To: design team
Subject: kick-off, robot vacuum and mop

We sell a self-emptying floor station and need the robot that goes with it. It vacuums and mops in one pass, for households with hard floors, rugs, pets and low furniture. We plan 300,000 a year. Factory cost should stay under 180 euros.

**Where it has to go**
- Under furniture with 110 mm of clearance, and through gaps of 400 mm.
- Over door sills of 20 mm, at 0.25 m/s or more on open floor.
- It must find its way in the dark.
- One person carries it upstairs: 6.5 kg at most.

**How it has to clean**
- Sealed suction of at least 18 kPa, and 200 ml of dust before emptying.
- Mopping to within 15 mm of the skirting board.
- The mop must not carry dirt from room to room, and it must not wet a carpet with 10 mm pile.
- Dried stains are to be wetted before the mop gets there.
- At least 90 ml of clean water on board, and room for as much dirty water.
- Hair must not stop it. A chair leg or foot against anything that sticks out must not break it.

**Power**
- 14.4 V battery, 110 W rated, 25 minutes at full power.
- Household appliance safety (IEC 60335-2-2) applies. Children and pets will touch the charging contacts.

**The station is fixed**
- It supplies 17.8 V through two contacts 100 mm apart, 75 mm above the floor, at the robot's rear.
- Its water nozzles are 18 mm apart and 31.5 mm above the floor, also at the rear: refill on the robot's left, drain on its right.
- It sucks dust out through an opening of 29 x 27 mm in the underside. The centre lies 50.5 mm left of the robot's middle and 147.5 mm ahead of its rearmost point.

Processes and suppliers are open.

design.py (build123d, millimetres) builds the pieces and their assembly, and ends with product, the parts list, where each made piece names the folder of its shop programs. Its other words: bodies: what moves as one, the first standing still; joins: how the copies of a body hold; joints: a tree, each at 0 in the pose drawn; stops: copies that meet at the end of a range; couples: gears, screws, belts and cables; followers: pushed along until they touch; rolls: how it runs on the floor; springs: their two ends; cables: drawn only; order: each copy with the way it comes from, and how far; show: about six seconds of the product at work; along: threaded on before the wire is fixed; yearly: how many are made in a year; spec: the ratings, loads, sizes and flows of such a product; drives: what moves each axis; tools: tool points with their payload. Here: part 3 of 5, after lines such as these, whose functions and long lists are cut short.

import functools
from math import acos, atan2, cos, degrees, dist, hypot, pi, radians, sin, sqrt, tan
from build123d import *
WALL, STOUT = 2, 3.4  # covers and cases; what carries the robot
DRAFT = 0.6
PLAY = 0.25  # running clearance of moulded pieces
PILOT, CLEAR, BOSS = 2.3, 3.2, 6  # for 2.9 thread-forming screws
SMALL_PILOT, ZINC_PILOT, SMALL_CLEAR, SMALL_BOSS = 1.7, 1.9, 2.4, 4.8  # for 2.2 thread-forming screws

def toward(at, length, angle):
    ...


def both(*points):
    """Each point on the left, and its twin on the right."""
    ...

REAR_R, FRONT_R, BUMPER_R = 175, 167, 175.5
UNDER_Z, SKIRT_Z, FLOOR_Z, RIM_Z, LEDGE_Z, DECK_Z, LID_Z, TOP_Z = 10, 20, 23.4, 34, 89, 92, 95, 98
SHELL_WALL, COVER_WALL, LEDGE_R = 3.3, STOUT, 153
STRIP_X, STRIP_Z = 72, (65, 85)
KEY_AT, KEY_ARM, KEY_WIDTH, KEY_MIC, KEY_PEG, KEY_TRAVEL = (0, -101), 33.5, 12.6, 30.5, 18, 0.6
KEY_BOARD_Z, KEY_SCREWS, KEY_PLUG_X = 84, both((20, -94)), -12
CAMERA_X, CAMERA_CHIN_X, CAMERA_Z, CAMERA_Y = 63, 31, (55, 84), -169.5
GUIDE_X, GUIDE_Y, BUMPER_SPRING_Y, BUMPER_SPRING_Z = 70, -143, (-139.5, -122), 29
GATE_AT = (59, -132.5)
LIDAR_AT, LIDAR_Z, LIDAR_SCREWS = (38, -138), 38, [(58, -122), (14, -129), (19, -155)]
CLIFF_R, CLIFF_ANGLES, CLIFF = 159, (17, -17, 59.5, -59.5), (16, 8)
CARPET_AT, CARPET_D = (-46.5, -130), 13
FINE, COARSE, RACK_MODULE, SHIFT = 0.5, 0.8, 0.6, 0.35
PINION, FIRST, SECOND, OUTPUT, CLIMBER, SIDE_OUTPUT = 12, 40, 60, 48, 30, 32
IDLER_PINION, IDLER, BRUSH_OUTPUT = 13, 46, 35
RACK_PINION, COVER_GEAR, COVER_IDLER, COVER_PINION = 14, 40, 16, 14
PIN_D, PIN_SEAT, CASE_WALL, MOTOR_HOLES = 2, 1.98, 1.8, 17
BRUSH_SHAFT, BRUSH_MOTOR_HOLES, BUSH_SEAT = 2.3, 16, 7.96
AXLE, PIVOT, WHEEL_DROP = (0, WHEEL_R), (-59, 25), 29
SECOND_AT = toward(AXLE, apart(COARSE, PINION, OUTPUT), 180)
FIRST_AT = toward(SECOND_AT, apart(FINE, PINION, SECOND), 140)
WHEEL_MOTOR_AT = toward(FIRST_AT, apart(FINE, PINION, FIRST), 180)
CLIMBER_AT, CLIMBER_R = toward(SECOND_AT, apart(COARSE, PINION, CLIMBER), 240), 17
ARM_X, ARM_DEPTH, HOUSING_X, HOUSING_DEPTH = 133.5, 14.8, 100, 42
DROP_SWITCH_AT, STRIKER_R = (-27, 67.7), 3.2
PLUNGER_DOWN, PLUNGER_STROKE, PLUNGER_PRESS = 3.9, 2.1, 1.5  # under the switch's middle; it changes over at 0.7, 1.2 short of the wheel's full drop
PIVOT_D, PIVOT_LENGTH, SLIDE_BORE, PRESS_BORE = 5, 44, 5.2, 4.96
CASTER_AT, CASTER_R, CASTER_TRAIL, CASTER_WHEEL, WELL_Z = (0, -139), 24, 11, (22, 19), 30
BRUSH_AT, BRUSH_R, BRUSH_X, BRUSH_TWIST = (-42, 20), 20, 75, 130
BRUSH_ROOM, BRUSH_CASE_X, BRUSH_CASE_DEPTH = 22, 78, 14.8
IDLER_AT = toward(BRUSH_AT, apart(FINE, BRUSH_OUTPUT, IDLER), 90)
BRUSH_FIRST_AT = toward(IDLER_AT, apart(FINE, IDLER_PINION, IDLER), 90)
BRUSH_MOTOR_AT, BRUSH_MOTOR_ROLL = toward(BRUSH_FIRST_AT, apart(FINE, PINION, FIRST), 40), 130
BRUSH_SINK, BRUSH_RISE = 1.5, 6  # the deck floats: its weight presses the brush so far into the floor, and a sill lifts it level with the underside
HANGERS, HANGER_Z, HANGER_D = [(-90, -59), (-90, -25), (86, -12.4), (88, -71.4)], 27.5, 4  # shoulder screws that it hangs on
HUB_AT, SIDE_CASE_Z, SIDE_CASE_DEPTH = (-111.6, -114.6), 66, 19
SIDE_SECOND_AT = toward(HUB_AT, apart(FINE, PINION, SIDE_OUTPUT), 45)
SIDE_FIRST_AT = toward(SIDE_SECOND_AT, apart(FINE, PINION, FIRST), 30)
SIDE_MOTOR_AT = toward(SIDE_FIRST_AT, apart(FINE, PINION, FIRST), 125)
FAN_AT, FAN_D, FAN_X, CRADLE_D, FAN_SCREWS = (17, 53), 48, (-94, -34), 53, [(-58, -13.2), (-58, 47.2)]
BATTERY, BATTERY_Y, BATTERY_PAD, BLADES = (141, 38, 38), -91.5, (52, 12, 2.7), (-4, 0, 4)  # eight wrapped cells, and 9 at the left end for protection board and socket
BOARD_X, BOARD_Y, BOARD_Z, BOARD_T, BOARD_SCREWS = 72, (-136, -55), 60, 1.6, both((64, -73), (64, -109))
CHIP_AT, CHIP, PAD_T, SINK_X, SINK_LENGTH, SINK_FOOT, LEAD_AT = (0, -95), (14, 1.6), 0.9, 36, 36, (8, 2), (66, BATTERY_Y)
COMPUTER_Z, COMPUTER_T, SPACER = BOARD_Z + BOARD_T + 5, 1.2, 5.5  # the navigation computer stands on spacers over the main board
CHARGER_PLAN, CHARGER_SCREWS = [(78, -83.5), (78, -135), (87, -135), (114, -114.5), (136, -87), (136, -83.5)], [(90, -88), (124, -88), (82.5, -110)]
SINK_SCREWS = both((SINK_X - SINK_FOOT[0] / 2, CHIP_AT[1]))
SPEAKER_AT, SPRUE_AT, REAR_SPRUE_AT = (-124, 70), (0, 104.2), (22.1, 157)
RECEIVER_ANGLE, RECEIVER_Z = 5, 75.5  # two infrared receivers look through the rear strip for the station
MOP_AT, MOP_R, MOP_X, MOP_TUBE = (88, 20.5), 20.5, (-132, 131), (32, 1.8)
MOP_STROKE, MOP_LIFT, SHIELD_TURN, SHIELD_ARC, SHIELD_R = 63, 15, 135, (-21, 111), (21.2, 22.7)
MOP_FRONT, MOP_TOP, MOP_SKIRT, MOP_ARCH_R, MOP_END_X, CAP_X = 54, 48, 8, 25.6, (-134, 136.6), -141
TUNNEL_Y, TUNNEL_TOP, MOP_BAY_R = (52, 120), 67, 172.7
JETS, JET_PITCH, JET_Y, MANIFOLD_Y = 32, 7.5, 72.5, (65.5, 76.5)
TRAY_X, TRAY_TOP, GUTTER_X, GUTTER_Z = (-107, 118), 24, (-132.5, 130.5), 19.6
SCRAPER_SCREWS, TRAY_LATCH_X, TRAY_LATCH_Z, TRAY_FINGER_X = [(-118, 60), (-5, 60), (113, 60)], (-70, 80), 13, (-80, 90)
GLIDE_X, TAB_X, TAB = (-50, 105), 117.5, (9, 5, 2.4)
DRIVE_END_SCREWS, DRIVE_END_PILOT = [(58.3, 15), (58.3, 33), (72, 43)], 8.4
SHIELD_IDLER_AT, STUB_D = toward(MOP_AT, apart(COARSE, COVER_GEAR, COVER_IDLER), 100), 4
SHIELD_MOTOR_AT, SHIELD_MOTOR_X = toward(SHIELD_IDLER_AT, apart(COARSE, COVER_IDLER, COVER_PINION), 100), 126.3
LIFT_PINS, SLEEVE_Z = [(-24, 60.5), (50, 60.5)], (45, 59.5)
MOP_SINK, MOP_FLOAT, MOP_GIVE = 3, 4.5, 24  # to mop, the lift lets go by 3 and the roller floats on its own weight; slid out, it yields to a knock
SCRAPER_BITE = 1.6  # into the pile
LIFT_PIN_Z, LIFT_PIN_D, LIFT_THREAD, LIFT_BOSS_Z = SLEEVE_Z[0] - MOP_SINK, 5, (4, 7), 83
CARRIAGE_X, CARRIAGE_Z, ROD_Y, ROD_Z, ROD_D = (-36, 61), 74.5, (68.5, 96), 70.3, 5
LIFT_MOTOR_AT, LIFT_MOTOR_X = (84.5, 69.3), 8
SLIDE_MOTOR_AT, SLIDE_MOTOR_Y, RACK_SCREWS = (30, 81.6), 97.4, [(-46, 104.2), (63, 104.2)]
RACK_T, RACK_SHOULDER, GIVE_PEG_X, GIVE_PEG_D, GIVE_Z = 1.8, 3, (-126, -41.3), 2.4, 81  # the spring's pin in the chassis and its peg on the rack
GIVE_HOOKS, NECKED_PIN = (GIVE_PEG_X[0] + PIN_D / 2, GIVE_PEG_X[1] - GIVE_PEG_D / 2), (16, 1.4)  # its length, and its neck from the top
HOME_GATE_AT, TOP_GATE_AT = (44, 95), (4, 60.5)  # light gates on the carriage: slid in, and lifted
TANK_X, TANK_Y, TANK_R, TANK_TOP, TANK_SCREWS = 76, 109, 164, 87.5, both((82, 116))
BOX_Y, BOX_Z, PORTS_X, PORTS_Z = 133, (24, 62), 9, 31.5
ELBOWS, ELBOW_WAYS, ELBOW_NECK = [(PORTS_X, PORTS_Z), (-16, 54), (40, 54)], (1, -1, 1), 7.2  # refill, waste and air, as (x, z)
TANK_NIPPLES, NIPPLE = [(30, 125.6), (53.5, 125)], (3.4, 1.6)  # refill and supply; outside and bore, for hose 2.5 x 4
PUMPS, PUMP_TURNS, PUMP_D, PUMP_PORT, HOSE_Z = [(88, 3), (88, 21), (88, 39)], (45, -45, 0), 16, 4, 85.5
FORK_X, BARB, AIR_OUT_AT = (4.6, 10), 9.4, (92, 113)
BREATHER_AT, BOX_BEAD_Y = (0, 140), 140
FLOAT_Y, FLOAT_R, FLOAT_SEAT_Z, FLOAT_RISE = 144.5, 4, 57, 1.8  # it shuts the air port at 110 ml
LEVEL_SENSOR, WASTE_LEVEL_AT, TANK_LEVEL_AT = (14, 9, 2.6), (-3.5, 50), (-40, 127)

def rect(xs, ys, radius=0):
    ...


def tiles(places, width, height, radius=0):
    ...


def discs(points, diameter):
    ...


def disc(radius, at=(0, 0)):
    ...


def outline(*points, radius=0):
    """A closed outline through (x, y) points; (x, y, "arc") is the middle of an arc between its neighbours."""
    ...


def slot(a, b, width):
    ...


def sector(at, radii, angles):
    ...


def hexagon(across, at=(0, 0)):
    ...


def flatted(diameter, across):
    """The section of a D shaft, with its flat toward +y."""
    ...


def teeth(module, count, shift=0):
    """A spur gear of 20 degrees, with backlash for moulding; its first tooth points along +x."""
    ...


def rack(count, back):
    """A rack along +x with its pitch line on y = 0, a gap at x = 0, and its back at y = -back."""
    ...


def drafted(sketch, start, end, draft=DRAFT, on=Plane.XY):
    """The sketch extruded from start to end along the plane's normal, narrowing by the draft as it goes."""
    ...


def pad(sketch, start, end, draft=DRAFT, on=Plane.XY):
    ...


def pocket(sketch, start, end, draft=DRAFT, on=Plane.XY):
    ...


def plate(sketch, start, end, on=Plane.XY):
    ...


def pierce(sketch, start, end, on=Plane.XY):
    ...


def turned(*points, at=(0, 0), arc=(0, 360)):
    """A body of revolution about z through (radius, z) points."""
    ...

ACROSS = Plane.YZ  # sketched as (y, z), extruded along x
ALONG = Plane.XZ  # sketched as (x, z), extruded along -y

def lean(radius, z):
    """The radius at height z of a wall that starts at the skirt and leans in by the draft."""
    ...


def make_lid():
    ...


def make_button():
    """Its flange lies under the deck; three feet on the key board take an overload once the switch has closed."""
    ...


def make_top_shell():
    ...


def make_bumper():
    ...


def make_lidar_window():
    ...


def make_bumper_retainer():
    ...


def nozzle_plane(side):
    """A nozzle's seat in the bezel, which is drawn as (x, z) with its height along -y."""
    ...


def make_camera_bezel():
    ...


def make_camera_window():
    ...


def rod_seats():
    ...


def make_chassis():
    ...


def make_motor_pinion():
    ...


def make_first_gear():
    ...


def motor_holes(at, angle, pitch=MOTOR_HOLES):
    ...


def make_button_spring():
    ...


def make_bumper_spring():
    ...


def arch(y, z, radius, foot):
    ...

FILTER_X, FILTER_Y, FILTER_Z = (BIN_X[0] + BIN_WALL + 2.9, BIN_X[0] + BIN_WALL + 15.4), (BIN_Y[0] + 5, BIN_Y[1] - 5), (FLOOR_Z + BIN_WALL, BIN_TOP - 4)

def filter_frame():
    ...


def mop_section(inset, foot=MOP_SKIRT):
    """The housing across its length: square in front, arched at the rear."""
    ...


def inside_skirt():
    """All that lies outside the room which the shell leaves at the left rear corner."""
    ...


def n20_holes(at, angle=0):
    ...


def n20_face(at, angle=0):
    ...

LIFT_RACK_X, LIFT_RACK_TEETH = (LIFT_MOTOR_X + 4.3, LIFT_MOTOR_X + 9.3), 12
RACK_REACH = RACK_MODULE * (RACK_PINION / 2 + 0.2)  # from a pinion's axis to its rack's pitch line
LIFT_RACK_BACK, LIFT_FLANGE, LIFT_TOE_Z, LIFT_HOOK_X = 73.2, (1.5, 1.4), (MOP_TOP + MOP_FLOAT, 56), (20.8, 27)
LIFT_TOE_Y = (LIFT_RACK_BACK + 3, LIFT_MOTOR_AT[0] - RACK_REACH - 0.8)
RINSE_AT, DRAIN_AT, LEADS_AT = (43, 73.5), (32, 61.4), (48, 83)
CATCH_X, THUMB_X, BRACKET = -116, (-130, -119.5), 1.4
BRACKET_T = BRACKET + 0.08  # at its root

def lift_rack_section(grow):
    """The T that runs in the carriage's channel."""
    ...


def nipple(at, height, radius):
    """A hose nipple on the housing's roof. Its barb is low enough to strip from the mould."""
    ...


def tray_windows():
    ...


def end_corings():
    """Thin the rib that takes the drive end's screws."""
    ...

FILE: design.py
def make_mop_housing():
    (right, left), roof, y = MOP_END_X, MOP_TOP - 1.8, MOP_AT[0]
    with BuildPart() as housing:
        plate(mop_section(0), right, left, ACROSS)
        grooves = sector((y, MOP_TOP - MOP_ARCH_R), (MOP_ARCH_R - 0.35, MOP_ARCH_R + 2), (-1, 92))
        add([solid for k in range(14) for solid in drafted(grooves, right + 6 + 4.5 * k, right + 7.6 + 4.5 * k, 0, ACROSS)], mode=Mode.SUBTRACT)
        pierce(mop_section(1.8), right, left, ACROSS)
        pad(discs(LIFT_PINS, 8.6), MOP_TOP, SLEEVE_Z[1])
        pad(discs(LIFT_PINS, 8.6) + tiles([(x, MOP_FRONT + 2.5) for x, _ in LIFT_PINS], 5, 2.4), roof, SLEEVE_Z[0])
        pad(discs(SCRAPER_SCREWS, 5.2) + tiles([(x, MOP_FRONT + 3.1) for x, _ in SCRAPER_SCREWS], 3.4, 3.6), roof, TRAY_TOP + 0.5)
        pad(tiles([(x, MOP_FRONT + 5.1) for x in TRAY_FINGER_X], 2.8, 3.2), roof, TRAY_TOP - 7)  # hold the tray up to its latches
        add([nipple(RINSE_AT, 8, NIPPLE[0] / 2), nipple(DRAIN_AT, 8, 2.1)])
        pad(disc(2.3, DRAIN_AT), roof, MOP_SKIRT + 6)  # riser that drains the tray
        pad(tiles([(DRAIN_AT[0], MOP_FRONT + 3.8)], 2.4, 5) + tiles([(x, MOP_FRONT + 2.8) for x in TRAY_FINGER_X], 2, 3), roof, TRAY_TOP + 0.6)
        (toe, tip), lip = LIFT_TOE_Y, LIFT_TOE_Z[1]
        hook = outline((toe - 3.5, MOP_TOP), (toe - 0.3, MOP_TOP), (toe - 0.3, lip), (tip, lip), (tip, lip + 2), (toe, lip + 2.8), (toe - 3.3, lip + 2.8))
        add(drafted(hook, *LIFT_HOOK_X, 0, ACROSS)[0] & drafted(rect(LIFT_HOOK_X, (toe - 5, tip + 1)), MOP_TOP, 90)[0])
        pad(tiles([TOP_GATE_AT], 1.5, 6), MOP_TOP, MOP_TOP + 9)  # flag for the lift's light gate
        pad(Sketch() + [rect((x - 1.3, x + 1.3), (y + MOP_ARCH_R - 1, TUNNEL_Y[1] - 1.25)) for x in GLIDE_X], MOP_SKIRT, MOP_SKIRT + 19)  # lean on the tunnel's wall under the roller's drag
        pad(tiles([(SHIELD_MOTOR_X + BRACKET / 2, SHIELD_MOTOR_AT[0])], BRACKET_T, 14), MOP_TOP - 0.5, SHIELD_MOTOR_AT[1] + 4.5)
        pierce(n20_face(SHIELD_MOTOR_AT), SHIELD_MOTOR_X - 1, SHIELD_MOTOR_X + 2, ACROSS)
        pad(rect((left - 15, left), (MOP_FRONT + 1, 60.8)), roof, DRIVE_END_SCREWS[0][1] - 3)
        pad(rect((left - 14.5, left), (DRIVE_END_SCREWS[2][0] - 2.4, DRIVE_END_SCREWS[2][0] + 2.4)), roof, DRIVE_END_SCREWS[2][1] - 2.4)
        pierce(discs(DRIVE_END_SCREWS, SMALL_PILOT), left - 5 - DRIVE_END_PILOT, left, ACROSS)
        add(end_corings(), mode=Mode.SUBTRACT)
        pierce(rect((left - 5, left), (MOP_FRONT - 1, 130)), MOP_SKIRT, 70)
        pocket(inside_skirt(), MOP_TOP + 1, MOP_SKIRT)
        pierce(discs(LIFT_PINS, SLIDE_BORE), SLEEVE_Z[0], SLEEVE_Z[1])
        pierce(discs(SCRAPER_SCREWS, SMALL_PILOT), TRAY_TOP, TRAY_TOP + 8)
        pierce(disc(NIPPLE[1] / 2, RINSE_AT), roof, MOP_TOP + 8)
        pocket(disc(1.25, DRAIN_AT), MOP_TOP + 8, 34, 0.5)
        pocket(disc(1.23, DRAIN_AT), MOP_SKIRT + 6, 34, 0.5)
        pierce(tiles([(CATCH_X, 15)], 7, 6) + tray_windows(), -MOP_FRONT + 1, -MOP_FRONT - 3, ALONG)  # for the catches of end cap and tray
    return housing.part


def make_drive_end():
    """Closes the housing's left end; its sleeve holds the gear motor inside the roller. Drawn as (y, z), with its height along x."""
    depth = -63
    with BuildPart() as end:
        face = mop_section(0) + disc(15.5, MOP_AT)
        plate(face & rect((0, 101.6), (0, 60)), 0, WALL)
        pad(discs(DRIVE_END_SCREWS, 7), 0, -5)
        pad(rect((MOP_FRONT + 0.7, MOP_FRONT + 2.6), (MOP_SKIRT + 0.5, 44)), 0, -5)
        pad(sector((MOP_AT[0], MOP_TOP - MOP_ARCH_R), (MOP_ARCH_R - 1.8, MOP_ARCH_R - 0.1), (59, 78)), 0, -5)  # seats on the arch, 40 behind the screws
        pad(discs([SHIELD_IDLER_AT], STUB_D + 0.04), 0, -3.5)
        pad(disc(13.5, MOP_AT), 0, depth)
        pocket(disc(11.75, MOP_AT), WALL, depth + WALL)
        pocket(discs(DRIVE_END_SCREWS, 4.6), WALL, -3.2)
        pierce(discs(DRIVE_END_SCREWS, SMALL_CLEAR), -5, WALL)
        pierce(disc(6.05, MOP_AT) + discs([toward(MOP_AT, 8.5, angle) for angle in (90, 270)], 2.7), depth, depth + WALL)
    return end.part


CHEEK_X = MOP_X[1] + 0.7


def cheek_draft(radius):
    """A wedge that gives the cheek's inner face its draft, away from the crown of the arch."""
    crown = Rot(0, 0, sum(SHIELD_ARC) / 2) * Pos(SHIELD_R[1], 0, CHEEK_X) * Rot(0, DRAFT, 0)
    return drafted(disc(radius), CHEEK_X - 1, CHEEK_X + 1, 0)[0] & drafted(disc(60), -5, 0, 0, Plane(crown))[0]


def make_mop_shield():
    """The carpet cover with its gear; drawn about the roller's axis as (y, z), with its height along x."""
    right, cheek = MOP_X[0] - 1.3, CHEEK_X
    with BuildPart() as shield:
        plate(sector((0, 0), SHIELD_R, SHIELD_ARC), right, cheek)
        add(turned((14, cheek), (SHIELD_R[1], cheek), (SHIELD_R[0] + 0.3, cheek + 1.3), (14, cheek + 1.3), arc=SHIELD_ARC))
        plate(disc(16.8), cheek, cheek + 1.3)
        add(cheek_draft(SHIELD_R[0]), mode=Mode.SUBTRACT)
        plate(teeth(COARSE, COVER_GEAR), cheek + 1.3, cheek + 4.6)
        pierce(disc(13.65), cheek, cheek + 4.6)
    return shield.part


def cap_plan(inset):
    return outline((CAP_X + inset, 40), (-100, 40), (-100, 125), (CAP_X + 11.5 + inset * 1.15, 125), (CAP_X + inset, 102))


def cap_outline(inset):
    y, z = MOP_AT
    chin = outline((y - 20 + inset, MOP_SKIRT + 3), (y - 17 + inset, 6 + inset / 2), (y, 2.5 + inset, "arc"), (y + 21 - inset, MOP_SKIRT + inset), (y + 21 - inset, z), (y - 20 + inset, z))
    return mop_section(inset, MOP_SKIRT + inset) + chin


def shield_cradles():
    """Two lips outside the carpet cover. The rear one bears it all the way; the front one, with its lead-in, when it is shut."""
    at, inside, outside = lambda radius, angle: toward(MOP_AT, radius, angle), SHIELD_R[1] + PLAY, SHIELD_R[1] + 2
    front = outline(at(inside, -162), (*at(inside, -155), "arc"), at(inside, -148), at(inside + 1.2, -142), at(outside + 0.3, -142), (*at(outside + 0.3, -152), "arc"), at(outside + 0.3, -162))
    return front + sector(MOP_AT, (inside, outside), SHIELD_TRACK[1])


SHIELD_TRACK = (-162, -142), (-40, -20)


def make_mop_cap():
    """Drawn as (y, z), with its height along x."""
    rim = MOP_END_X[0]
    within = lambda inset: drafted(cap_plan(inset), 0, 60, 0, Plane(origin=(0, 0, 0), x_dir=(0, 0, 1), z_dir=(0, 1, 0)))[0]
    with BuildPart() as cap:
        add(drafted(cap_outline(0), rim, CAP_X - 1)[0] & within(0))
        add(drafted(cap_outline(1.7), rim, CAP_X)[0] & within(1.7), mode=Mode.SUBTRACT)
        pad(disc(8.5, MOP_AT), CAP_X + 1.7, rim + 0.2, 2)
        pocket(disc(6.48, MOP_AT), rim + 0.2, CAP_X + 2.2)
        pocket(disc(5, MOP_AT), CAP_X + 2.2, CAP_X + 1.3, 30)
        pierce(disc(9.1, DISC_AT), CAP_X, CAP_X + 0.4)
        for angles in (SHIELD_TRACK[0], (SHIELD_TRACK[1][0], SHIELD_ARC[1] + 2)):  # the cover's right end runs between these ribs and the cradles
            add(drafted(sector(MOP_AT, (19.3, SHIELD_R[0] - 0.15), angles), CAP_X + 1.7, MOP_X[0] - 0.3, 1)[0] & within(1))
        feet = Sketch() + [sector(MOP_AT, (20, SHIELD_R[1] + outside), angles) for angles, outside in zip(SHIELD_TRACK, (2.3, 2))]
        pad(feet, rim + 0.3, rim - 1.7, 1)
        add([solid & within(1) for solid in drafted(feet & cap_outline(1), rim + 0.3, CAP_X + 1, -1)])
        pad(shield_cradles(), rim + 0.3, rim + 3.6, 1)
        pilot = lambda grow: rect((MOP_FRONT + 2.5 - grow, 70), (MOP_TOP - 4, MOP_TOP - 1.9 + grow)) + rect((MOP_FRONT + 2.45 - grow, MOP_FRONT + 4.5), (27, MOP_TOP - 2))
        pad(pilot(1), rim, CAP_X + 1, -1)
        pad(pilot(0), rim, rim + 5, 1)  # pilots in the housing
        pad(rect((110.2, 111.8), (MOP_SKIRT + 1.2, 14.5)), rim - 1.2, rim + 4, 1)
        pad(rect((MOP_FRONT + 1, MOP_FRONT + 11.8), (10.8, 19.2), 1), CAP_X + 1.7, CAP_X + 6.5, 2)
        pocket(rect((MOP_FRONT + 3.73, MOP_FRONT + 10.07), (12.53, 17.47)), CAP_X + 6.5, CAP_X + 1.7, 0.55)
    return cap.part


DISC_AT = (MOP_AT[0] + 1, 18.5)


def make_cap_catch():
    """A spring arm with a barb; the thumb pad hangs on its free end. Drawn as (x, y), lying on z = 0."""
    root, y, barb = CAP_X + 1.7, MOP_FRONT, CATCH_X - 3.45
    with BuildPart() as catch:
        arm = [(root + 7, y + 2.3), (barb, y + 2.3), (barb, y + 0.8), (barb + 0.9, y + 0.8), (barb + 6, y + 2.5), (barb + 6, y + 3.4), (root + 7.6, y + 3.4)]
        pad(outline((root, y + 3.8), (root + 5.4, y + 3.8), *arm, (root + 5.4, y + 6), (root + 5.4, y + 10), (root, y + 10)), 0, 4.8)
        pad(rect(THUMB_X, (y + 4.8, y + 11), 1), 1.5, -4.5, 3)
        pocket(rect((THUMB_X[0] + 1.6, THUMB_X[1] - 1.6), (y + 6.6, y + 9.4), 0.5), 1.5, -2.9, 3)
        plate(rect((THUMB_X[1] - 2.6, THUMB_X[1] - 0.6), (y + 3, y + 6.2)), 0, 3)
        pocket(disc(1.3, (root + 2.7, y + 6.9)), 4.8, 1.5, 1)
    return catch.part


def make_cap_disc():
    with BuildPart() as badge:
        plate(disc(9), 0, 1.2)
        chamfer(badge.edges().group_by(Axis.Z)[-1], 0.3)
    return badge.part


def make_housing_tab():
    with BuildPart() as tab:
        pad(tiles([(0, 0)], *TAB[:2], 0.8), 0, TAB[2], 2)
    return tab.part


def make_felt_pad():
    with BuildPart() as felt:
        pad_area = mop_section(0.8, 9) & outline((MOP_FRONT, 60), (MOP_FRONT, 35), (69, 35), (69, 19), (DISC_AT[0], 19), (DISC_AT[0], 9), (102, 9), (102, 60))
        plate(pad_area - disc(10, DISC_AT), 0, 1)
    return felt.part


def make_mop_tube():
    with BuildPart() as core:
        plate(disc(MOP_TUBE[0] / 2) - disc(MOP_TUBE[0] / 2 - MOP_TUBE[1]), *MOP_X)
    return core.part


def make_mop_cloth():
    with BuildPart() as cloth:
        plate(disc(MOP_R) - disc(MOP_TUBE[0] / 2), *MOP_X)
    return cloth.part


TUBE_BORE = MOP_TUBE[0] / 2 - MOP_TUBE[1] - 0.03


def make_mop_plug():
    """The roller's right end, with the stub that runs in the cap's bearing."""
    with BuildPart() as plug:
        add(turned((1.4, -7), (3.04, -7), (3.04, -1.8), (3.9, -1.8), (4.1, -1.2), (14.9, -1.2), (15, 0), (TUBE_BORE, 0), (TUBE_BORE - 0.12, 8), (TUBE_BORE - 1.6, 8), (TUBE_BORE - 1.8, 0.8), (1.6, 0.8)))
    return plug.part


def make_mop_socket():
    with BuildPart() as socket:
        pad(disc(TUBE_BORE), 0, 9)
        pocket(disc(TUBE_BORE - 1.7) - disc(8), 9, WALL)
        pocket(hexagon(10.4), 0, 9)
        pocket(hexagon(11.8), 0, 1.3, 30)  # lead-in
    return socket.part


def dog_bore():
    return flatted(4.04, 3.54)


def make_mop_dog():
    with BuildPart() as dog:
        plate(hexagon(10), 0, 9)
        pierce(dog_bore(), 0, 9)
    return dog.part


def make_manifold():
    half, top = JETS * JET_PITCH / 2, MOP_TOP - 1.8
    with BuildPart() as manifold:
        pad(rect((-half - 1, half + 1), MANIFOLD_Y, 2.5), top, top - 6.5, 1)
        pocket(rect((-half + 0.8, half - 0.8), (MANIFOLD_Y[0] + 1.8, MANIFOLD_Y[1] - 1.8), 1), top, top - 5, 1)
        pierce(discs([((k + 0.5) * JET_PITCH - half, JET_Y) for k in range(JETS)], 0.7), top - 6.5, top)
    return manifold.part


def make_scraper():
    """It wrings the roller from end to end."""
    (right, left), front, edge = GUTTER_X, MOP_FRONT + 2.6, MOP_AT[0] - MOP_R + SCRAPER_BITE
    taken = [DRAIN_AT[0], *TRAY_FINGER_X, *(x for x, _ in SCRAPER_SCREWS)]
    with BuildPart() as scraper:
        blade = outline((right, front), (TRAY_X[1] + 3, front), (TRAY_X[1] + 3, 61.3), (left, 61.3), (left, edge), (right + 5, edge), (right, edge - 2.2), radius=0.8)  # the roller slides in over its sloping end
        slots = [slot((x - 4, 62), (x + 4, 62), 3) for x in range(-104, 110, 14) if min(abs(x - other) for other in taken) > 9] + [slot((right + 4, 62), (right + 9, 62), 3), slot((left - 9, 64), (left - 4, 64), 2)]
        notches = rect((DRAIN_AT[0] - 2.8, DRAIN_AT[0] + 2.8), (50, DRAIN_AT[1] + 2.8)) + tiles([(x, front) for x in TRAY_FINGER_X], 3.6, 9)
        plate(blade - slots - notches - discs(SCRAPER_SCREWS, SMALL_CLEAR), 0, 0.5)
    return scraper.part


TRAY_Y = MOP_FRONT + 2.3, MOP_AT[0] - MOP_R - 0.8


def gutter_plan(inset):
    (right, left), (front, rear), step = GUTTER_X, TRAY_Y, TRAY_X[1]
    return outline((right + inset, front + inset), (step - inset, front + inset), (step - inset, 61.3 + inset), (left - inset, 61.3 + inset), (left - inset, rear - inset), (right + inset, rear - inset))


def make_drain_tray():
    """A trough with a shallow gutter out to each end of the roller. It snaps into the housing, and pulls out by its ribs to be rinsed."""
    (front, rear), floor, z = TRAY_Y, MOP_SKIRT + 2.5, TRAY_LATCH_Z
    with BuildPart() as tray:
        pad(gutter_plan(0) + rect(TRAY_X, TRAY_Y), TRAY_TOP, GUTTER_Z)
        pad(rect(TRAY_X, TRAY_Y), TRAY_TOP, floor)
        pocket(gutter_plan(1.3), TRAY_TOP, GUTTER_Z + 1.3)
        pocket(rect((TRAY_X[0] + 1.3, TRAY_X[1] - 1.3), (front + 1.3, rear - 1.3)), TRAY_TOP, floor + 1.5)
        for x in TRAY_LATCH_X:
            plate(outline((front + 0.5, z), (front - 0.3, z), (front - 1, z + 0.4), (front - 1, z + 0.8), (front + 0.1, z + 3), (front + 0.5, z + 3)), x - 4, x + 4, ACROSS)
        pad(tiles([(x, (front + rear) / 2) for x in range(-62, 90, 20)], 1.3, rear - front - 1), floor, floor - 2.5, 3)
    return tray.part


LIFT_CHANNEL_Z = 64.3


def make_carriage():
    (right, left), top = CARRIAGE_X, CARRIAGE_Z + WALL
    lugs = Sketch() + [Pos(y, ROD_Z) * Rot(0, 0, 180) * arch(0, 0, 4.1, ROD_Z - CARRIAGE_Z - 1) - disc((ROD_D + PLAY) / 2, (y, ROD_Z)) for y in ROD_Y]
    with BuildPart() as carriage:
        plate(rect(CARRIAGE_X, (MOP_FRONT + 1.5, SLIDE_MOTOR_Y + 2.6), 2), CARRIAGE_Z, top)
        pad(discs(LIFT_PINS, 8.4), top, LIFT_BOSS_Z, 1)
        (x0, y0), (x1, y1) = LIFT_PINS
        pad(rect((x0 - 1.2, x0 + 1.2), (y0, ROD_Y[1])) + rect((x1 + 5.4, x1 + 7.8), (y1 - 1.2, ROD_Y[1])) + rect((x1, x1 + 6), (y1 - 1.2, y1 + 1.2)), top, top + 2.5, 2)  # ribs from the pins to the rear rod
        for x in (right, left - 3):
            add([lug & drafted(rect((x, x + 3), (50, 110)), CARRIAGE_Z + 1, 60)[0] for lug in drafted(lugs, x, x + 3, 0, ACROSS)])
        y, z = LIFT_MOTOR_AT
        pad(tiles([(LIFT_MOTOR_X + BRACKET / 2, y)], BRACKET_T, 14), CARRIAGE_Z, z - 4.5)
        pierce(n20_face(LIFT_MOTOR_AT), LIFT_MOTOR_X - 1, LIFT_MOTOR_X + 2, ACROSS)
        x, z = SLIDE_MOTOR_AT
        pad(tiles([(x, SLIDE_MOTOR_Y + BRACKET / 2)], 14, BRACKET_T), top, z + 4.5)
        pierce(n20_face(SLIDE_MOTOR_AT), 1 - SLIDE_MOTOR_Y, -SLIDE_MOTOR_Y - 2, ALONG)
        pad(rect((LIFT_RACK_X[0] - 2.8, LIFT_RACK_X[1] + 2.9), (ROD_Y[0] + 2.8, LIFT_TOE_Y[0] - 0.1)), CARRIAGE_Z, LIFT_CHANNEL_Z, 0.5)  # backs the lift's rack where its pinion bears
        pocket(lift_rack_section(0.22), LIFT_CHANNEL_Z, top, 0.5)
        pad(discs([(HOME_GATE_AT[0], HOME_GATE_AT[1] + way * 3.2) for way in (1, -1)], 1.6), top, top + 2.5, 0)
        pad(discs([(TOP_GATE_AT[0] + way * 3.2, TOP_GATE_AT[1]) for way in (1, -1)], 1.6), CARRIAGE_Z, CARRIAGE_Z - 2.5, 0)
        pierce(rect((DRAIN_AT[0] - 10, DRAIN_AT[0] + 3.5), (50, DRAIN_AT[1] + 3.5), 3) + rect((RINSE_AT[0] - 3.5, 54.5), (RINSE_AT[1] - 3.5, LEADS_AT[1] + 6), 3), CARRIAGE_Z, top)
        pierce(discs(LIFT_PINS, LIFT_THREAD[0]), CARRIAGE_Z, LIFT_BOSS_Z)
    return carriage.part


SLIDE_RACK_TEETH = 40


def make_slide_rack():
    """A spring holds it against the ends of its slots, and lets a knock push the mop in."""
    (x, z), ((right, y), (left, _)), top = SLIDE_MOTOR_AT, RACK_SCREWS, CARRIAGE_Z + RACK_T
    with BuildPart() as bar:
        plate(rect((right - MOP_GIVE - 4, left + 4), (y - 3.1, y + 3.3), 1.5), CARRIAGE_Z, top)
        plate(Pos(x - (SLIDE_RACK_TEETH - 3) * pi * RACK_MODULE, z - RACK_REACH) * rack(SLIDE_RACK_TEETH, 1.6), -y + 2.7, -y - 2.3, ALONG)
        pad(discs([(GIVE_PEG_X[1], y)], GIVE_PEG_D + 0.1) + rect((GIVE_PEG_X[1], GIVE_PEG_X[1] + 1.8), (y - 1, y + 1)), top, GIVE_Z + 2.8)
        pierce(Sketch() + [slot((at - MOP_GIVE + PLAY / 2, y), (at - PLAY / 2, y), RACK_SHOULDER + PLAY) for at in (right, left)], CARRIAGE_Z, top)
        pierce(rect((SPRUE_AT[0] - MOP_GIVE - 3, SPRUE_AT[0] + 3), (y - 4, y + 4)), CARRIAGE_Z, CARRIAGE_Z + 0.5)  # clears the gate of the chassis
    return bar.part


def make_guide_rod():
    with BuildPart() as rod:
        plate(disc(ROD_D / 2), rod_seats()[0] - 1.5, rod_seats()[1] + 1.5)
    return rod.part


# Water


def tank_plan(inset):
    return disc(TANK_R - inset) & rect((-TANK_X + inset, TANK_X - inset), (TANK_Y + inset, 190))


def make_clean_tank():
    with BuildPart() as tank:
        pad(tank_plan(0), TANK_TOP - 1.6, TUNNEL_TOP)
        plate(tiles([(x * 0.975, y) for x, y in TANK_SCREWS], 11.5, 8, 2), CARRIAGE_Z, CARRIAGE_Z + WALL)
        pocket(tank_plan(1.6), TANK_TOP - 1.6, TUNNEL_TOP + 1.5)
        pierce(discs(TANK_SCREWS, CLEAR), CARRIAGE_Z, CARRIAGE_Z + WALL)
        pad(discs(TANK_NIPPLES, NIPPLE[0]), TUNNEL_TOP, TUNNEL_TOP - 5)
        pierce(discs(TANK_NIPPLES, NIPPLE[1]), TUNNEL_TOP - 5, TUNNEL_TOP + 2)
    return tank.part


def make_tank_lid():
    with BuildPart() as lid:
        plate(tank_plan(0), TANK_TOP - 1.6, TANK_TOP)
        plate(tank_plan(1.7) - tank_plan(2.9), TANK_TOP - 1.6, TANK_TOP - 3.1)
        pierce(disc(1.5, BREATHER_AT), TANK_TOP - 2, TANK_TOP)
    return lid.part


def box_plan(inset):
    return disc(lean(REAR_R, BOX_Z[1]) - 0.1 - inset) & rect((-STRIP_X + 0.3 + inset, STRIP_X - 0.3 - inset), (BOX_Y + inset, 190))


def dock_recesses(grow=0):
    return tiles(both((27, PORTS_Z + 1)), 21 + 2 * grow, 12 + 2 * grow, 1 + grow)


def make_waste_box():
    (floor, top), rear = BOX_Z, REAR_R
    ports = both((PORTS_X, PORTS_Z))
    with BuildPart() as box:
        pad(box_plan(0), top, floor)
        skin = turned((lean(rear - 2.2, SKIRT_Z), SKIRT_Z), (rear, SKIRT_Z), (lean(rear, STRIP_Z[0]), STRIP_Z[0] - 0.3), (rear - 2.4, STRIP_Z[0] - 0.3), (rear - 2.4, floor), arc=(60, 120))
        add(skin & drafted(rect((-STRIP_X + 0.2, STRIP_X - 0.2), (140, 190)), STRIP_Z[0], SKIRT_Z - 1, 0.5)[0])
        pad(discs(both((STRIP_X - 1.5, BOX_BEAD_Y)), 3.4), top, 46)  # beads that click behind the bay's detents
        pocket(box_plan(1.9), top, floor + 1.7)
        humps = rect((-39.5, 39.5), (rear - 13, rear)) & disc(rear - 1.5)
        pad(humps, floor + 1, PORTS_Z + 9)
        pocket(rect((-1.2, 1.2), (rear - 11.4, rear - 3)), PORTS_Z + 9, floor + 1.7, 1)
        plate(arch(PORTS_X, PORTS_Z, 4.4, floor + 1), -BOX_Y - 1, -rear + 12, ALONG)  # the refill passage runs through the box
        pocket(dock_recesses(), -rear, -rear + 11, 3, ALONG)
        pocket(discs(ports, 12.6), -rear - 1, -rear + 11, 4, ALONG)
        pierce(disc(2.5, ports[1]), -rear, -rear + 14, ALONG)
        pocket(disc(2.7, ports[0]), -rear + 11, -BOX_Y + 1, 0.6, ALONG)
        pierce(discs(ELBOWS[1:], 4.8), -BOX_Y + 1, -BOX_Y - 3, ALONG)
    return box.part


def make_waste_lid():
    top = BOX_Z[1]
    with BuildPart() as lid:
        plate(box_plan(0) & disc(REAR_R - 2.7), top, top + 1.8)
        pad(box_plan(3.05) - box_plan(4.4), top, top - 3.5)
    return lid.part


def make_waste_seal():
    """Squeezed by a fifth between the lid's lip and the box."""
    with BuildPart() as seal:
        plate(box_plan(1.63) - box_plan(3.05), BOX_Z[1] - 3, BOX_Z[1])
    return seal.part


# Boards


def make_main_board():
    with BuildPart() as board:
        notch = rect((LEAD_AT[0] - 4.5, BOARD_X + 5), (LEAD_AT[1] - 7, LEAD_AT[1] + 7), 2)  # for the battery's lead
        plate(rect((-BOARD_X, BOARD_X), BOARD_Y, 3) - notch - discs(BOARD_SCREWS + SINK_SCREWS, CLEAR), 0, BOARD_T)
    return board.part


def make_charger_board():
    with BuildPart() as board:
        plate(outline(*CHARGER_PLAN, radius=1.5) - discs(CHARGER_SCREWS, CLEAR), 0, BOARD_T)
    return board.part


def sink_profile():
    """Two feet, a bridge over the navigation computer's chips and eleven fins, as (x, z)."""
    (foot, low), under = SINK_FOOT, CHIP[1] + PAD_T
    inner, base, top = SINK_X - foot, under + 3, under + 9
    fins = [point for x in ((inner - 1) * k / 5 for k in range(5, -6, -1)) for point in ((x + 1, base), (x + 1, top), (x - 1, top), (x - 1, base))]
    return [(-SINK_X, low), (-SINK_X, 0), (2 - inner, 0), (2 - inner, under), (inner - 2, under), (inner - 2, 0), (SINK_X, 0), (SINK_X, low), (inner, low), *fins[1:-1], (-inner, low)]


def make_heat_sink():
    with BuildPart() as sink:
        plate(outline(*sink_profile()), -SINK_LENGTH / 2, SINK_LENGTH / 2, ALONG)
        pierce(discs([(x, 0) for x, _ in SINK_SCREWS], CLEAR), 0, SINK_FOOT[1])
    return sink.part


def make_key_board():
    with BuildPart() as board:
        plate(rect((-32, 32), (KEY_AT[1] - 21, KEY_AT[1] + 35), 3) - discs(KEY_SCREWS, SMALL_CLEAR), 0, BOARD_T)
    return board.part


# Bought parts


def screw(diameter, length, head, height, point):
    """A pan head screw with a cross recess."""
    r = diameter / 2
    with BuildPart() as fastener:
        add(turned((0, height), (head / 3, height), (head / 2, height * 0.55), (head / 2, 0), (r, 0), (r, point - length), (r - point / 2, -length), (0, -length)))
        pierce(tiles([(0, 0)], head / 2, head / 9) + tiles([(0, 0)], head / 9, head / 2), height, height / 2)
    return fastener.part


def make_long_screw():
    return screw(2.9, 9.5, 5.5, 2.4, 2.3)


def make_small_screw():
    return screw(2.2, 6.5, 4.2, 1.8, 1.8)


def make_end_screw():
    return screw(2.2, 9.5, 4.2, 1.8, 1.8)


def make_service_screw():
    with BuildPart() as fastener:
        add(turned((0, 0), (2.1, 0), (1.1, -1), (1.1, -4.7), (0.2, -6.5), (0, -6.5)))
        pierce(tiles([(0, 0)], 2.1, 0.45) + tiles([(0, 0)], 0.45, 2.1), 0, -0.8)
    return fastener.part


def make_sink_screw():
    return screw(2.9, 16, 5.5, 2.4, 2.3)


def make_motor_screw():
    return screw(2.5, 5, 5, 2.1, 0.3)


def make_micro_screw():
    with BuildPart() as fastener:
        add(turned((0, 1.6), (1.5, 1.6), (1.5, 0), (0.8, 0), (0.8, -3), (0, -3)))
        pierce(hexagon(1.5), 1.6, 0.7)
    return fastener.part


def shoulder_screw(thread, shoulder, head, point):
    """Thread, shoulder and head, each as (diameter, length); the shoulder seats on z = 0."""
    (d, length), (s, under), (h, height) = thread, shoulder, head
    top = under + height
    with BuildPart() as fastener:
        add(turned((0, top), (h / 2 - 0.9, top), (h / 2, top - 0.9), (h / 2, under), (s / 2, under), (s / 2, 0), (d / 2, 0), (d / 2, point - length), (d / 2 - point / 2, -length), (0, -length)))
        pierce(tiles([(0, 0)], 3, 0.7) + tiles([(0, 0)], 0.7, 3), top, top - 1.3)
    return fastener.part


def make_shoulder_screw():
    return shoulder_screw((2.9, 7), (4, 3.9), (7.4, 1.8), 2)

def make_hanger_screw():
    return shoulder_screw((2.9, 7), (HANGER_D, BRUSH_SINK + WALL + BRUSH_RISE), (7.4, 1.8), 2)


def make_rack_screw():
    return shoulder_screw((2.2, 6), (RACK_SHOULDER, RACK_T + 0.2), (5.5, 1.5), 1.6)


def make_lift_screw():
    return shoulder_screw(LIFT_THREAD, (LIFT_PIN_D, CARRIAGE_Z - LIFT_PIN_Z), (8, 2), 0.6)


def dowel(diameter, length):
    r = diameter / 2
    with BuildPart() as pin:
        add(turned((0, 0), (r * 0.8, 0), (r, r * 0.2), (r, length - r * 0.2), (r * 0.8, length), (0, length)))
    return pin.part


def ring(bore_d, outside, width):
    with BuildPart() as part:
        plate(disc(outside / 2) - disc(bore_d / 2), 0, width)
    return part.part


def make_gear_pin():
    return dowel(PIN_D, 14)


def make_long_gear_pin():
    return dowel(PIN_D, 18)


def make_spring_pin():
    """Its origin is the middle of its neck."""
    (length, top), r = NECKED_PIN, PIN_D / 2
    with BuildPart() as pin:
        add(turned((0, top - length), (r - 0.2, top - length), (r, top - length + 0.6), (r, -0.4), (r / 2, -0.4), (r / 2, 0.4), (r, 0.4), (r, top), (0, top)))
    return pin.part


def make_inner_ring():
    return ring(6, 8.2, 5)


def make_outer_ring():
    return ring(8.3, 13, 5)


def make_spindle_bush():
    return ring(4.04, 8, 8)


def make_magnet():
    with BuildPart() as magnet:
        plate(disc(3), 0, 3)
        chamfer(magnet.edges().filter_by(GeomType.CIRCLE), 0.15)
    return magnet.part


def can_motor(diameter, length, boss, shaft=PIN_D, pitch=MOTOR_HOLES, encoder=False):
    """Its face lies on z = 0, the shaft points up."""
    r = diameter / 2
    with BuildPart() as motor:
        add(turned((0, 1.7), (boss / 2, 1.7), (boss / 2, 0), (r - 0.8, 0), (r, -0.8), (r, 2 - length), (r - 0.4, 2 - length), (r - 0.4, -length), (3.2, -length), (3.2, -length - 1.5), (0, -length - 1.5)))
        plate(tiles(both((r - 3, 0)), 0.5, 2), -length, -length - 2.5)  # terminals
        if encoder:
            plate(disc(r - 1), -length - 1.5, -length - 2.5)
            plate(disc(5) + tiles([(0, 8)], 11, 3.6), -length - 2.5, -length - 5.2)  # magnet disc and socket
        pierce(disc(shaft / 2 + 0.03), 1.7, -6)
        pierce(discs(motor_holes((0, 0), 0, pitch), 2.5), 0, -4)
    return motor.part


def make_wheel_motor():
    return can_motor(24.4, 30.8, 6.4, encoder=True)


def make_brush_motor():
    return can_motor(27.7, 37.8, 10, BRUSH_SHAFT, BRUSH_MOTOR_HOLES)


def make_side_motor():
    return can_motor(24.4, 18, 6.4)


def rotor_shaft(diameter):
    """Knurled under the pinion."""
    with BuildPart() as shaft:
        plate(disc(diameter / 2), -5.9, 7.6)
    return shaft.part


def make_motor_shaft():
    return rotor_shaft(PIN_D)


def make_brush_shaft():
    return rotor_shaft(BRUSH_SHAFT)


def make_micro_motor():
    """An N20 gear motor with an encoder; its face lies on z = 0."""
    with BuildPart() as motor:
        plate(tiles([(0, 0)], 12, 10, 0.5), 0, -9)
        pierce(tiles([(0, 4.5), (0, -4.5)], 8, 2), -1.6, -8)
        plate(disc(6) & tiles([(0, 0)], 13, 10), -9, -24)
        plate(disc(2.5), -24, -25.5)
        plate(tiles([(0, 0)], 12, 10, 1), -25.5, -26.5)
        plate(disc(3.8), -26.5, -29)
        plate(disc(2), 0, 0.8)
        pierce(disc(1.53), 0.8, -4)
        pierce(discs(n20_holes((0, 0)), 1.6), 0, -2)
    return motor.part


def make_micro_shaft():
    with BuildPart() as shaft:
        plate(disc(1.5), -3.9, 1)
        plate(flatted(3, 2.5), 1, 10)
    return shaft.part


def make_mop_motor():
    with BuildPart() as motor:
        add(turned((0, 2), (6, 2), (6, 0), (11, 0), (11, -22), (10.8, -22), (10.8, -54), (9, -54), (9, -58), (0, -58)))
        pierce(disc(2.03), 2, -6)
        pierce(discs([(0, 8.5), (0, -8.5)], 2.5), 0, -4)
    return motor.part


def make_mop_shaft():
    with BuildPart() as shaft:
        plate(disc(2), -5.9, 4)
        plate(flatted(4, 3.5), 4, 13)
    return shaft.part


def make_fan():
    """Inlet at z = 0, exhaust ring and driver board at the far end."""
    r, length = FAN_D / 2, FAN_X[1] - FAN_X[0]
    with BuildPart() as fan:
        add(turned((12, 0), (r - 2, 0), (r, -2), (r, -38), (r - 2, -38), (r - 2, -16), (15, -16), (15, 6 - length), (20, 6 - length), (20, 4.5 - length), (9, 4.5 - length), (9, -length), (0, -length), (0, -22), (1.55, -22), (1.55, -14), (r - 2, -14), (r - 2, -8), (12, -3)))
        pierce(Sketch() + [sector((0, 0), (16, r - 2.5), (a + 5, a + 55)) for a in range(0, 360, 60)], -13, -17)
    return fan.part


def make_fan_impeller():
    with BuildPart() as impeller:
        add(turned((0, -4), (3, -5), (6, -10), (19, -12), (19, -13.4), (1.5, -13.4), (1.5, -21.9), (0, -21.9)))
        plate(Sketch() + [slot(toward((0, 0), 6, a), toward((0, 0), 17.5, a + 35), 1) for a in range(0, 360, 40)], -12.5, -7.5)
    return impeller.part


def make_lidar():
    ears = [(x - LIDAR_AT[0], y - LIDAR_AT[1]) for x, y in LIDAR_SCREWS]
    with BuildPart() as base:
        plate(disc(19), -5, 4)
        plate(Sketch() + [slot((0, 0), ear, 7) for ear in ears], 0, WALL)
        pierce(discs(ears, CLEAR), 0, WALL)
        pierce(disc(4.05), 4, -2)
    return base.part


def make_lidar_head():
    with BuildPart() as head:
        add(turned((0, -1.9), (4, -1.9), (4, 4.5), (17, 4.5), (17, 15), (15.5, 16.5), (0, 16.5)))
        pierce(discs(both((5, 10)), 7), 13, 18, ALONG)  # sender and receiver
    return head.part


def make_camera():
    with BuildPart() as camera:
        plate(tiles([(0, 0)], 55, 17, 1) - discs(both((25, 0)), SMALL_CLEAR), 0, 1.5)
        plate(tiles([(0, 0)], 40, 12, 2), 1.5, 7.5)
        plate(discs([(5, -0.5), (-16, -1)], 7) + tiles([(-6, -1)], 4, 4) + tiles([(15.5, -1)], 7, 4), 7.5, 9.5)  # lenses, lamp and line projector
        plate(tiles([(0, -3)], 14, 4), 0, -3)
    return camera.part


def make_edge_sensor():
    with BuildPart() as sensor:
        plate(tiles([(0, 0)], 28, 24, 2), 0, -6.5)
        pierce(discs([(-7, 0), (7, 0)], 8), 0, -1)
    return sensor.part


def make_cliff_sensor():
    with BuildPart() as sensor:
        plate(tiles([(0, 0)], *CLIFF, 0.5), -1, 8)
        plate(tiles([(0, 0)], CLIFF[0] + 2.4, CLIFF[1] + 1.6, 0.5), -1, 0)
        plate(tiles(both((3.6, 0)), 5.6, 6, 1), -1, -2.6)  # sender and receiver
    return sensor.part


def make_carpet_sensor():
    r = CARPET_D / 2
    with BuildPart() as sensor:
        add(turned((0, -6), (r - 0.9, -6), (r - 0.9, -1), (r + 1.4, -1), (r + 1.4, 0), (r, 0), (r, 6), (0, 6)))
    return sensor.part


def make_light_gate():
    with BuildPart() as gate:
        plate(tiles([(0, 0)], 10, 5), 0, 9)
        pierce(tiles([(0, 0)], 3, 5), 1.8, 9)
        pierce(discs(both((3.2, 0)), 1.7), 0, 2.6)
    return gate.part


def make_drop_switch():
    with BuildPart() as switch:
        plate(tiles([(0, 0)], 6.4, 12.8, 0.4) - discs([(-0.5, 3.25), (-0.5, -3.25)], 2), 0, 5.8)
        pierce(rect((-3.2, -1.5), (-PLUNGER_DOWN - 0.65, -PLUNGER_DOWN + 0.65)), 1.45, 4.35)
    return switch.part


def make_drop_plunger():
    with BuildPart() as plunger:
        plate(rect((-3.2 - PLUNGER_STROKE, -3), (-PLUNGER_DOWN - 0.6, -PLUNGER_DOWN + 0.6)), 1.5, 4.3)
    return plunger.part


def make_dock_receiver():
    with BuildPart() as receiver:
        plate(tiles([(0, 0)], 10, 7, 0.5), 0, -3.8)
        pierce(discs([(0, 0)], 4.5), 0, -0.8)
    return receiver.part


def make_level_sensor():
    with BuildPart() as sensor:
        plate(tiles([(0, 0)], *LEVEL_SENSOR[:2], 1), 0, LEVEL_SENSOR[2])
    return sensor.part


def make_main_switch():
    with BuildPart() as switch:
        plate(tiles([(0, 0)], 15, 10.5, 0.8), 0, 1.5)
        plate(tiles([(0, 0)], 13.2, 8.6), 0, -9)
        plate(outline((-5, 1.5), (5, 1.5), (5, 4.4), (0, 2.6), (-5, 2.2)), -3.4, 3.4, ALONG)
        for side in (1, -1):
            plate(outline((side * 6.5, -2.05), (side * 7.2, -2.05), (side * 6.5, -6)), -2, 2, ALONG)  # clips
        plate(tiles(both((2.5, 0)), 0.6, 3.6), -9, -14)
    return switch.part


def make_battery():
    length, width, height = BATTERY
    with BuildPart() as pack:
        plate(rect((-width / 2, width / 2), (0, height), 9), -length / 2, length / 2, ACROSS)
        pierce(tiles([(LEAD_AT[0], LEAD_AT[1] - BATTERY_Y + y) for y in BLADES], 5, 0.8), height - 6, height)  # socket
    return pack.part


def make_battery_plug():
    """Three blades that the battery is pushed onto; z = 0 is the roof of its bay."""
    with BuildPart() as plug:
        plate(tiles([(0, 0)], 10, 18, 1), 0, 1.5)
        plate(tiles([(0, 0)], 8, 13.8, 2), 1.5, 5)
        plate(tiles([(0, y) for y in BLADES], 5, 0.8), 0, -5.5)
    return plug.part


def make_computer():
    """A module with its processor, memory and flash on top, two sockets at its front long edge, and two spacers under it."""
    holes, top = [(x, 0) for x, _ in SINK_SCREWS], COMPUTER_T
    with BuildPart() as module:
        plate(tiles([(0, -3)], 2 * SINK_X, SINK_LENGTH + 6, 2), 0, top)
        plate(discs(holes, SPACER), 0, BOARD_Z + BOARD_T - COMPUTER_Z)
        plate(tiles([(0, 0)], CHIP[0], CHIP[0]), top, top + CHIP[1])
        plate(tiles([(-16, 0)], 10, 14.5) + tiles([(16, 0)], 11.5, 13), top, top + 1)
        plate(tiles([(-8, -21.5)], 16, 4) + tiles([(22, -21.5)], 9, 4), top, top + 3)  # camera, and main board
        pierce(discs(holes, CLEAR), -10, top)
    return module.part


def make_thermal_pad():
    with BuildPart() as gap_filler:
        plate(tiles([(0, 0)], CHIP[0] - 1, CHIP[0] - 1), 0, PAD_T + 0.1)
    return gap_filler.part


def make_speaker():
    with BuildPart() as speaker:
        add(turned((0, 1.2), (11.5, 0.4), (12, 0), (14, 0), (14, 2), (8, 3.6), (8, 5), (0, 5)))
    return speaker.part


def make_pump():
    r = PUMP_D / 2
    with BuildPart() as pump:
        add(turned((0, 0), (r - 0.5, 0), (r, 0.5), (r, 22), (r - 0.6, 22), (r - 0.6, 24), (r, 24), (r, 42), (0, 42)))
        plate(discs(both((PUMP_PORT, 0)), 3) - discs(both((PUMP_PORT, 0)), 1.6), 42, 48)
    return pump.part


def make_hose_elbow():
    """Its nose points along z into the waste box, its barb along x."""
    with BuildPart() as elbow:
        add(turned((0, -8), (2.6, -8), (2.6, -4.5), (4.3, -4.5), (4.3, -3.7), (ELBOW_NECK / 2, -3.7), (ELBOW_NECK / 2, -1.3), (4.3, -1.3), (4.3, -0.3), (2.7, -0.3), (2.7, 1.9), (2.1, 2.7), (0, 2.7)))
        plate(disc(1.6, (0, -6.2)), 0, 7.5, ACROSS)
        pad(disc(1.9, (0, -6.2)), 5, 7.5, 8, ACROSS)
        pierce(disc(1.2), 2.7, -7.4)
        pierce(disc(1.15, (0, -6.2)), 0, 7.5, ACROSS)
    return elbow.part


def hose_branch(barbs):
    """A fitting that is pushed onto a pump's nipple. Its barbs, each (x, way along y), lie on z = 0 and stand 7 free."""
    nipple, width = FLOOR_Z + 48 - HOSE_Z, max(x for x, _ in barbs)
    with BuildPart() as branch:
        plate(disc(2.3), nipple - 5.5, 0)
        plate(rect((-2.4, width + 2.4), (-2.4, 2.4), 1), -2.2, 2.2)
        for x, way in barbs:
            plate(disc(1.5, (x, 0)), 0, -BARB * way, ALONG)
            pad(disc(1.95, (x, 0)), (3 - BARB) * way, -BARB * way, 8, ALONG)
        pierce(disc(1.4), nipple - 5.5, nipple)
        pierce(disc(0.9), nipple, 0)
        pierce(rect((-1, width + 1), (-1, 1)), -1, 1)
        for x, way in barbs:
            pierce(disc(0.9, (x, 0)), 0, -BARB * way, ALONG)
    return branch.part


def make_hose_tee():
    return hose_branch([(0, 1), (0, -1)])


def make_hose_fork():
    return hose_branch([(x, -1) for x in FORK_X])


def make_drain_valve():
    """A slit valve, shut until the station's nozzle goes through it."""
    with BuildPart() as valve:
        add(turned((0, -1.6), (1.6, -1.6), (1.6, 1), (4.6, 1), (4.6, 0), (2.45, 0), (2.45, -2.4), (0, -2.4)))
    return valve.part


def make_float_valve():
    """The air leaves the waste box through a seat over the ball. Drawn about the cage, with z as in the robot."""
    wall, port, seat = BOX_Y + 2 - FLOAT_Y, ELBOWS[2][1], FLOAT_SEAT_Z
    floor = seat - 2 * FLOAT_R - FLOAT_RISE + 0.18
    with BuildPart() as valve:
        plate(disc(FLOAT_R + 1.6) + rect((-2.4, 2.4), (wall + 2.7, 0)), floor - 1, seat + 4.6)
        plate(disc(4, (0, port)), -wall, -wall - 3, ALONG)
        pierce(disc(FLOAT_R + 0.25), floor, seat)
        pierce(tiles([(0, 0)], 12, 2.4), floor, seat - 1.5)
        pierce(disc(1.2), floor - 1, seat + 3.6)
        pierce(rect((-1.2, 1.2), (wall + 3.3, 0)), seat + 1.6, seat + 3.6)
        pierce(rect((-1.5, 1.5), (wall + 3.3, wall + 4.7)), port - 1.5, seat + 3.6)
        pierce(disc(2.8, (0, port)), -wall, -wall - 1.2, ALONG)
        pierce(disc(1.3, (0, port)), -wall, -wall - 4, ALONG)
    return valve.part


def make_float_ball():
    with BuildPart() as ball:
        Sphere(FLOAT_R)
    return ball.part


def make_strainer():
    """A cage of mesh that is pushed onto the riser's foot, at z = 0."""
    with BuildPart() as strainer:
        plate(tiles([(0, 0)], 22, 6.4, 1.5), -1.7, 4)
        pierce(tiles([(0, 0)], 20.6, 5, 0.8), -1.1, 1.5)
        pierce(disc(1.93), 0, 4)
        pierce(tiles([(x, 0) for x in range(-8, 9, 2)], 0.5, 8), -1.1, 1.5)
    return strainer.part


def make_vent_patch():
    with BuildPart() as patch:
        plate(disc(4), 0, 0.3)
    return patch.part


def make_filter():
    (x0, x1), (y0, y1), (z0, z1) = FILTER_X, FILTER_Y, FILTER_Z
    pleats = [(x0 + 1 + (k % 2) * (x1 - x0 - 3), y0 + 2 + k * (y1 - y0 - 4) / 16) for k in range(17)]
    with BuildPart() as cartridge:
        add(drafted(filter_frame(), x0, x1, 0, ACROSS)[0] & drafted(rect(FILTER_X, (y0 - 2, y1 + 2)), z1, z0)[0])  # a wedge, like its slot
        plate(outline(*pleats, *((x + 1.2, y) for x, y in pleats[::-1])), z0 + 2, z1 - 2)
    return cartridge.part


# Places

SIDES = (1, -1)  # left, right
DOWN = Rot(180, 0, 0)


def axial(at, x, way=1, turn=0):
    """On the crosswise axis through (y, z) at x, with the piece's height pointing left (1) or right (-1)."""
    return ACROSS.location * Pos(*at, x) * Rot(0, 0, turn) * (Location() if way > 0 else DOWN)


def on_arms(at, height, turn=0):
    return [axial(at, side * (ARM_X + height), side, turn) for side in SIDES]


def on_brush_case(at, height, turn=0):
    return axial(at, BRUSH_CASE_X + height, 1, turn)


def on_side_case(at, depth, turn=0):
    return Pos(*at, SIDE_CASE_Z - depth) * Rot(0, 0, turn) * DOWN


def from_above(points, z):
    return [Pos(*at, z) for at in points]


def from_below(points, z):
    return [Pos(*at, z) * DOWN for at in points]


def meshing(at, count, mate_at, mate_count, mate_turn):
    """How far a gear is turned so that its teeth fall into its mate's gaps."""
    way = degrees(atan2(at[1] - mate_at[1], at[0] - mate_at[0]))
    return (way + 180 + 180 / count + (way - mate_turn) * mate_count / count) % (360 / count)


SECOND_TURN = meshing(SECOND_AT, PINION, AXLE, OUTPUT, 0)
FIRST_TURN = meshing(FIRST_AT, PINION, SECOND_AT, SECOND, SECOND_TURN)
WHEEL_MOTOR_TURN = meshing(WHEEL_MOTOR_AT, PINION, FIRST_AT, FIRST, FIRST_TURN)
CLIMBER_TURN = meshing(CLIMBER_AT, CLIMBER, SECOND_AT, PINION, SECOND_TURN)
IDLER_TURN = meshing(IDLER_AT, IDLER, BRUSH_AT, BRUSH_OUTPUT, 0)
BRUSH_FIRST_TURN = meshing(BRUSH_FIRST_AT, IDLER_PINION, IDLER_AT, IDLER, IDLER_TURN)
BRUSH_MOTOR_TURN = meshing(BRUSH_MOTOR_AT, PINION, BRUSH_FIRST_AT, FIRST, BRUSH_FIRST_TURN)
SIDE_SECOND_TURN = meshing(SIDE_SECOND_AT, PINION, HUB_AT, SIDE_OUTPUT, 0)
SIDE_FIRST_TURN = meshing(SIDE_FIRST_AT, PINION, SIDE_SECOND_AT, FIRST, SIDE_SECOND_TURN)
SIDE_MOTOR_TURN = meshing(SIDE_MOTOR_AT, PINION, SIDE_FIRST_AT, FIRST, SIDE_FIRST_TURN)
SHIELD_IDLER_TURN = meshing(SHIELD_IDLER_AT, COVER_IDLER, MOP_AT, COVER_GEAR, 0)

MOP_MOTOR_X = MOP_END_X[1] - 61
MICRO_MOTORS = [ALONG.location * Pos(*SLIDE_MOTOR_AT, -SLIDE_MOTOR_Y) * DOWN, axial(LIFT_MOTOR_AT, LIFT_MOTOR_X), axial(SHIELD_MOTOR_AT, SHIELD_MOTOR_X)]  # slide, lift, cover
MICRO_TURNS = [Rot(0, 0, angle) for angle in (90, 0, meshing(SHIELD_MOTOR_AT, COVER_PINION, SHIELD_IDLER_AT, COVER_IDLER, SHIELD_IDLER_TURN))]
BEARINGS = [*on_arms(AXLE, -3.5), *on_arms(AXLE, 8.5), on_brush_case(BRUSH_AT, 12), axial(BRUSH_AT, -BRUSH_X - 3.7, -1), axial(MOP_AT, MOP_X[0] - 1.8, -1)]
CAMERA_PLACE = ALONG.location * Pos(0, 70, -CAMERA_Y - 12.5)
CASTER_AXLE = (CASTER_AT[1] + CASTER_TRAIL, CASTER_WHEEL[0] / 2)
ELBOW_PLACES = [Pos(x, BOX_Y, z) * Rot(-90, 0, 90 - 90 * way) for (x, z), way in zip(ELBOWS, ELBOW_WAYS)]
TEE_AT, FORK_AT = toward(PUMPS[1], -PUMP_PORT, PUMP_TURNS[1]), toward(PUMPS[0], PUMP_PORT, PUMP_TURNS[0])
PUMP_PLACES = [Pos(*at, FLOOR_Z) * Rot(0, 0, turn) for at, turn in zip(PUMPS, PUMP_TURNS)]
DROP_SWITCHES = [axial(DROP_SWITCH_AT, side * (ARM_X + WALL + 2.9) - 2.9) for side in SIDES]
RECEIVERS = [Rot(0, 0, -side * RECEIVER_ANGLE) * Pos(0, lean(REAR_R - SHELL_WALL, RECEIVER_Z) - 0.09, RECEIVER_Z) * Rot(-90, 0, 0) for side in SIDES]
FLOAT_AT = (ELBOWS[2][0], FLOAT_Y, FLOAT_SEAT_Z - FLOAT_R - FLOAT_RISE + 0.18)
NOZZLES = [ALONG.location * nozzle_plane(side).location for side in SIDES]

if __name__ == "__main__":
    first_gear, gear_pin, small_screw, long_screw = make_first_gear(), make_gear_pin(), make_small_screw(), make_long_screw()
    motor_pinion, motor_shaft, motor_screw = make_motor_pinion(), make_motor_shaft(), make_motor_screw()

    def copies(piece, places):
        return [place * piece for place in places]

    assembly = Compound(children=[
        Location() * make_chassis(),  # Chassis-1
        Location() * make_top_shell(),  # Top shell-1
        Location() * make_lid(),  # Lid-1
        Pos(*KEY_AT) * make_button(),  # Button-1
        Pos(*KEY_AT, KEY_BOARD_Z + BOARD_T) * make_button_spring(),  # Button spring-1
        Location() * make_bumper(),  # Bumper-1
        Location() * make_lidar_window(),  # Lidar window-1
        Location() * make_bumper_retainer(),  # Bumper retainer-1
        *copies(make_bumper_spring(), [ALONG.location * Pos(side * GUIDE_X, BUMPER_SPRING_Z, -BUMPER_SPRING_Y[1]) for side in SIDES]),  # Bumper spring
        *copies(make_shoulder_screw(), from_below(both((GUIDE_X, GUIDE_Y)), FLOOR_Z + 0.3)),  # Shoulder screw
        *copies(make_light_gate(), from_above(both(GATE_AT), FLOOR_Z)),  # Bumper light gate
        ALONG.location * make_camera_bezel(),  # Camera bezel-1
        ALONG.location * Pos(0, 70, -CAMERA_Y - 1.5) * make_camera_window(),  # Camera window-1
        CAMERA_PLACE * make_camera(),  # Camera-1
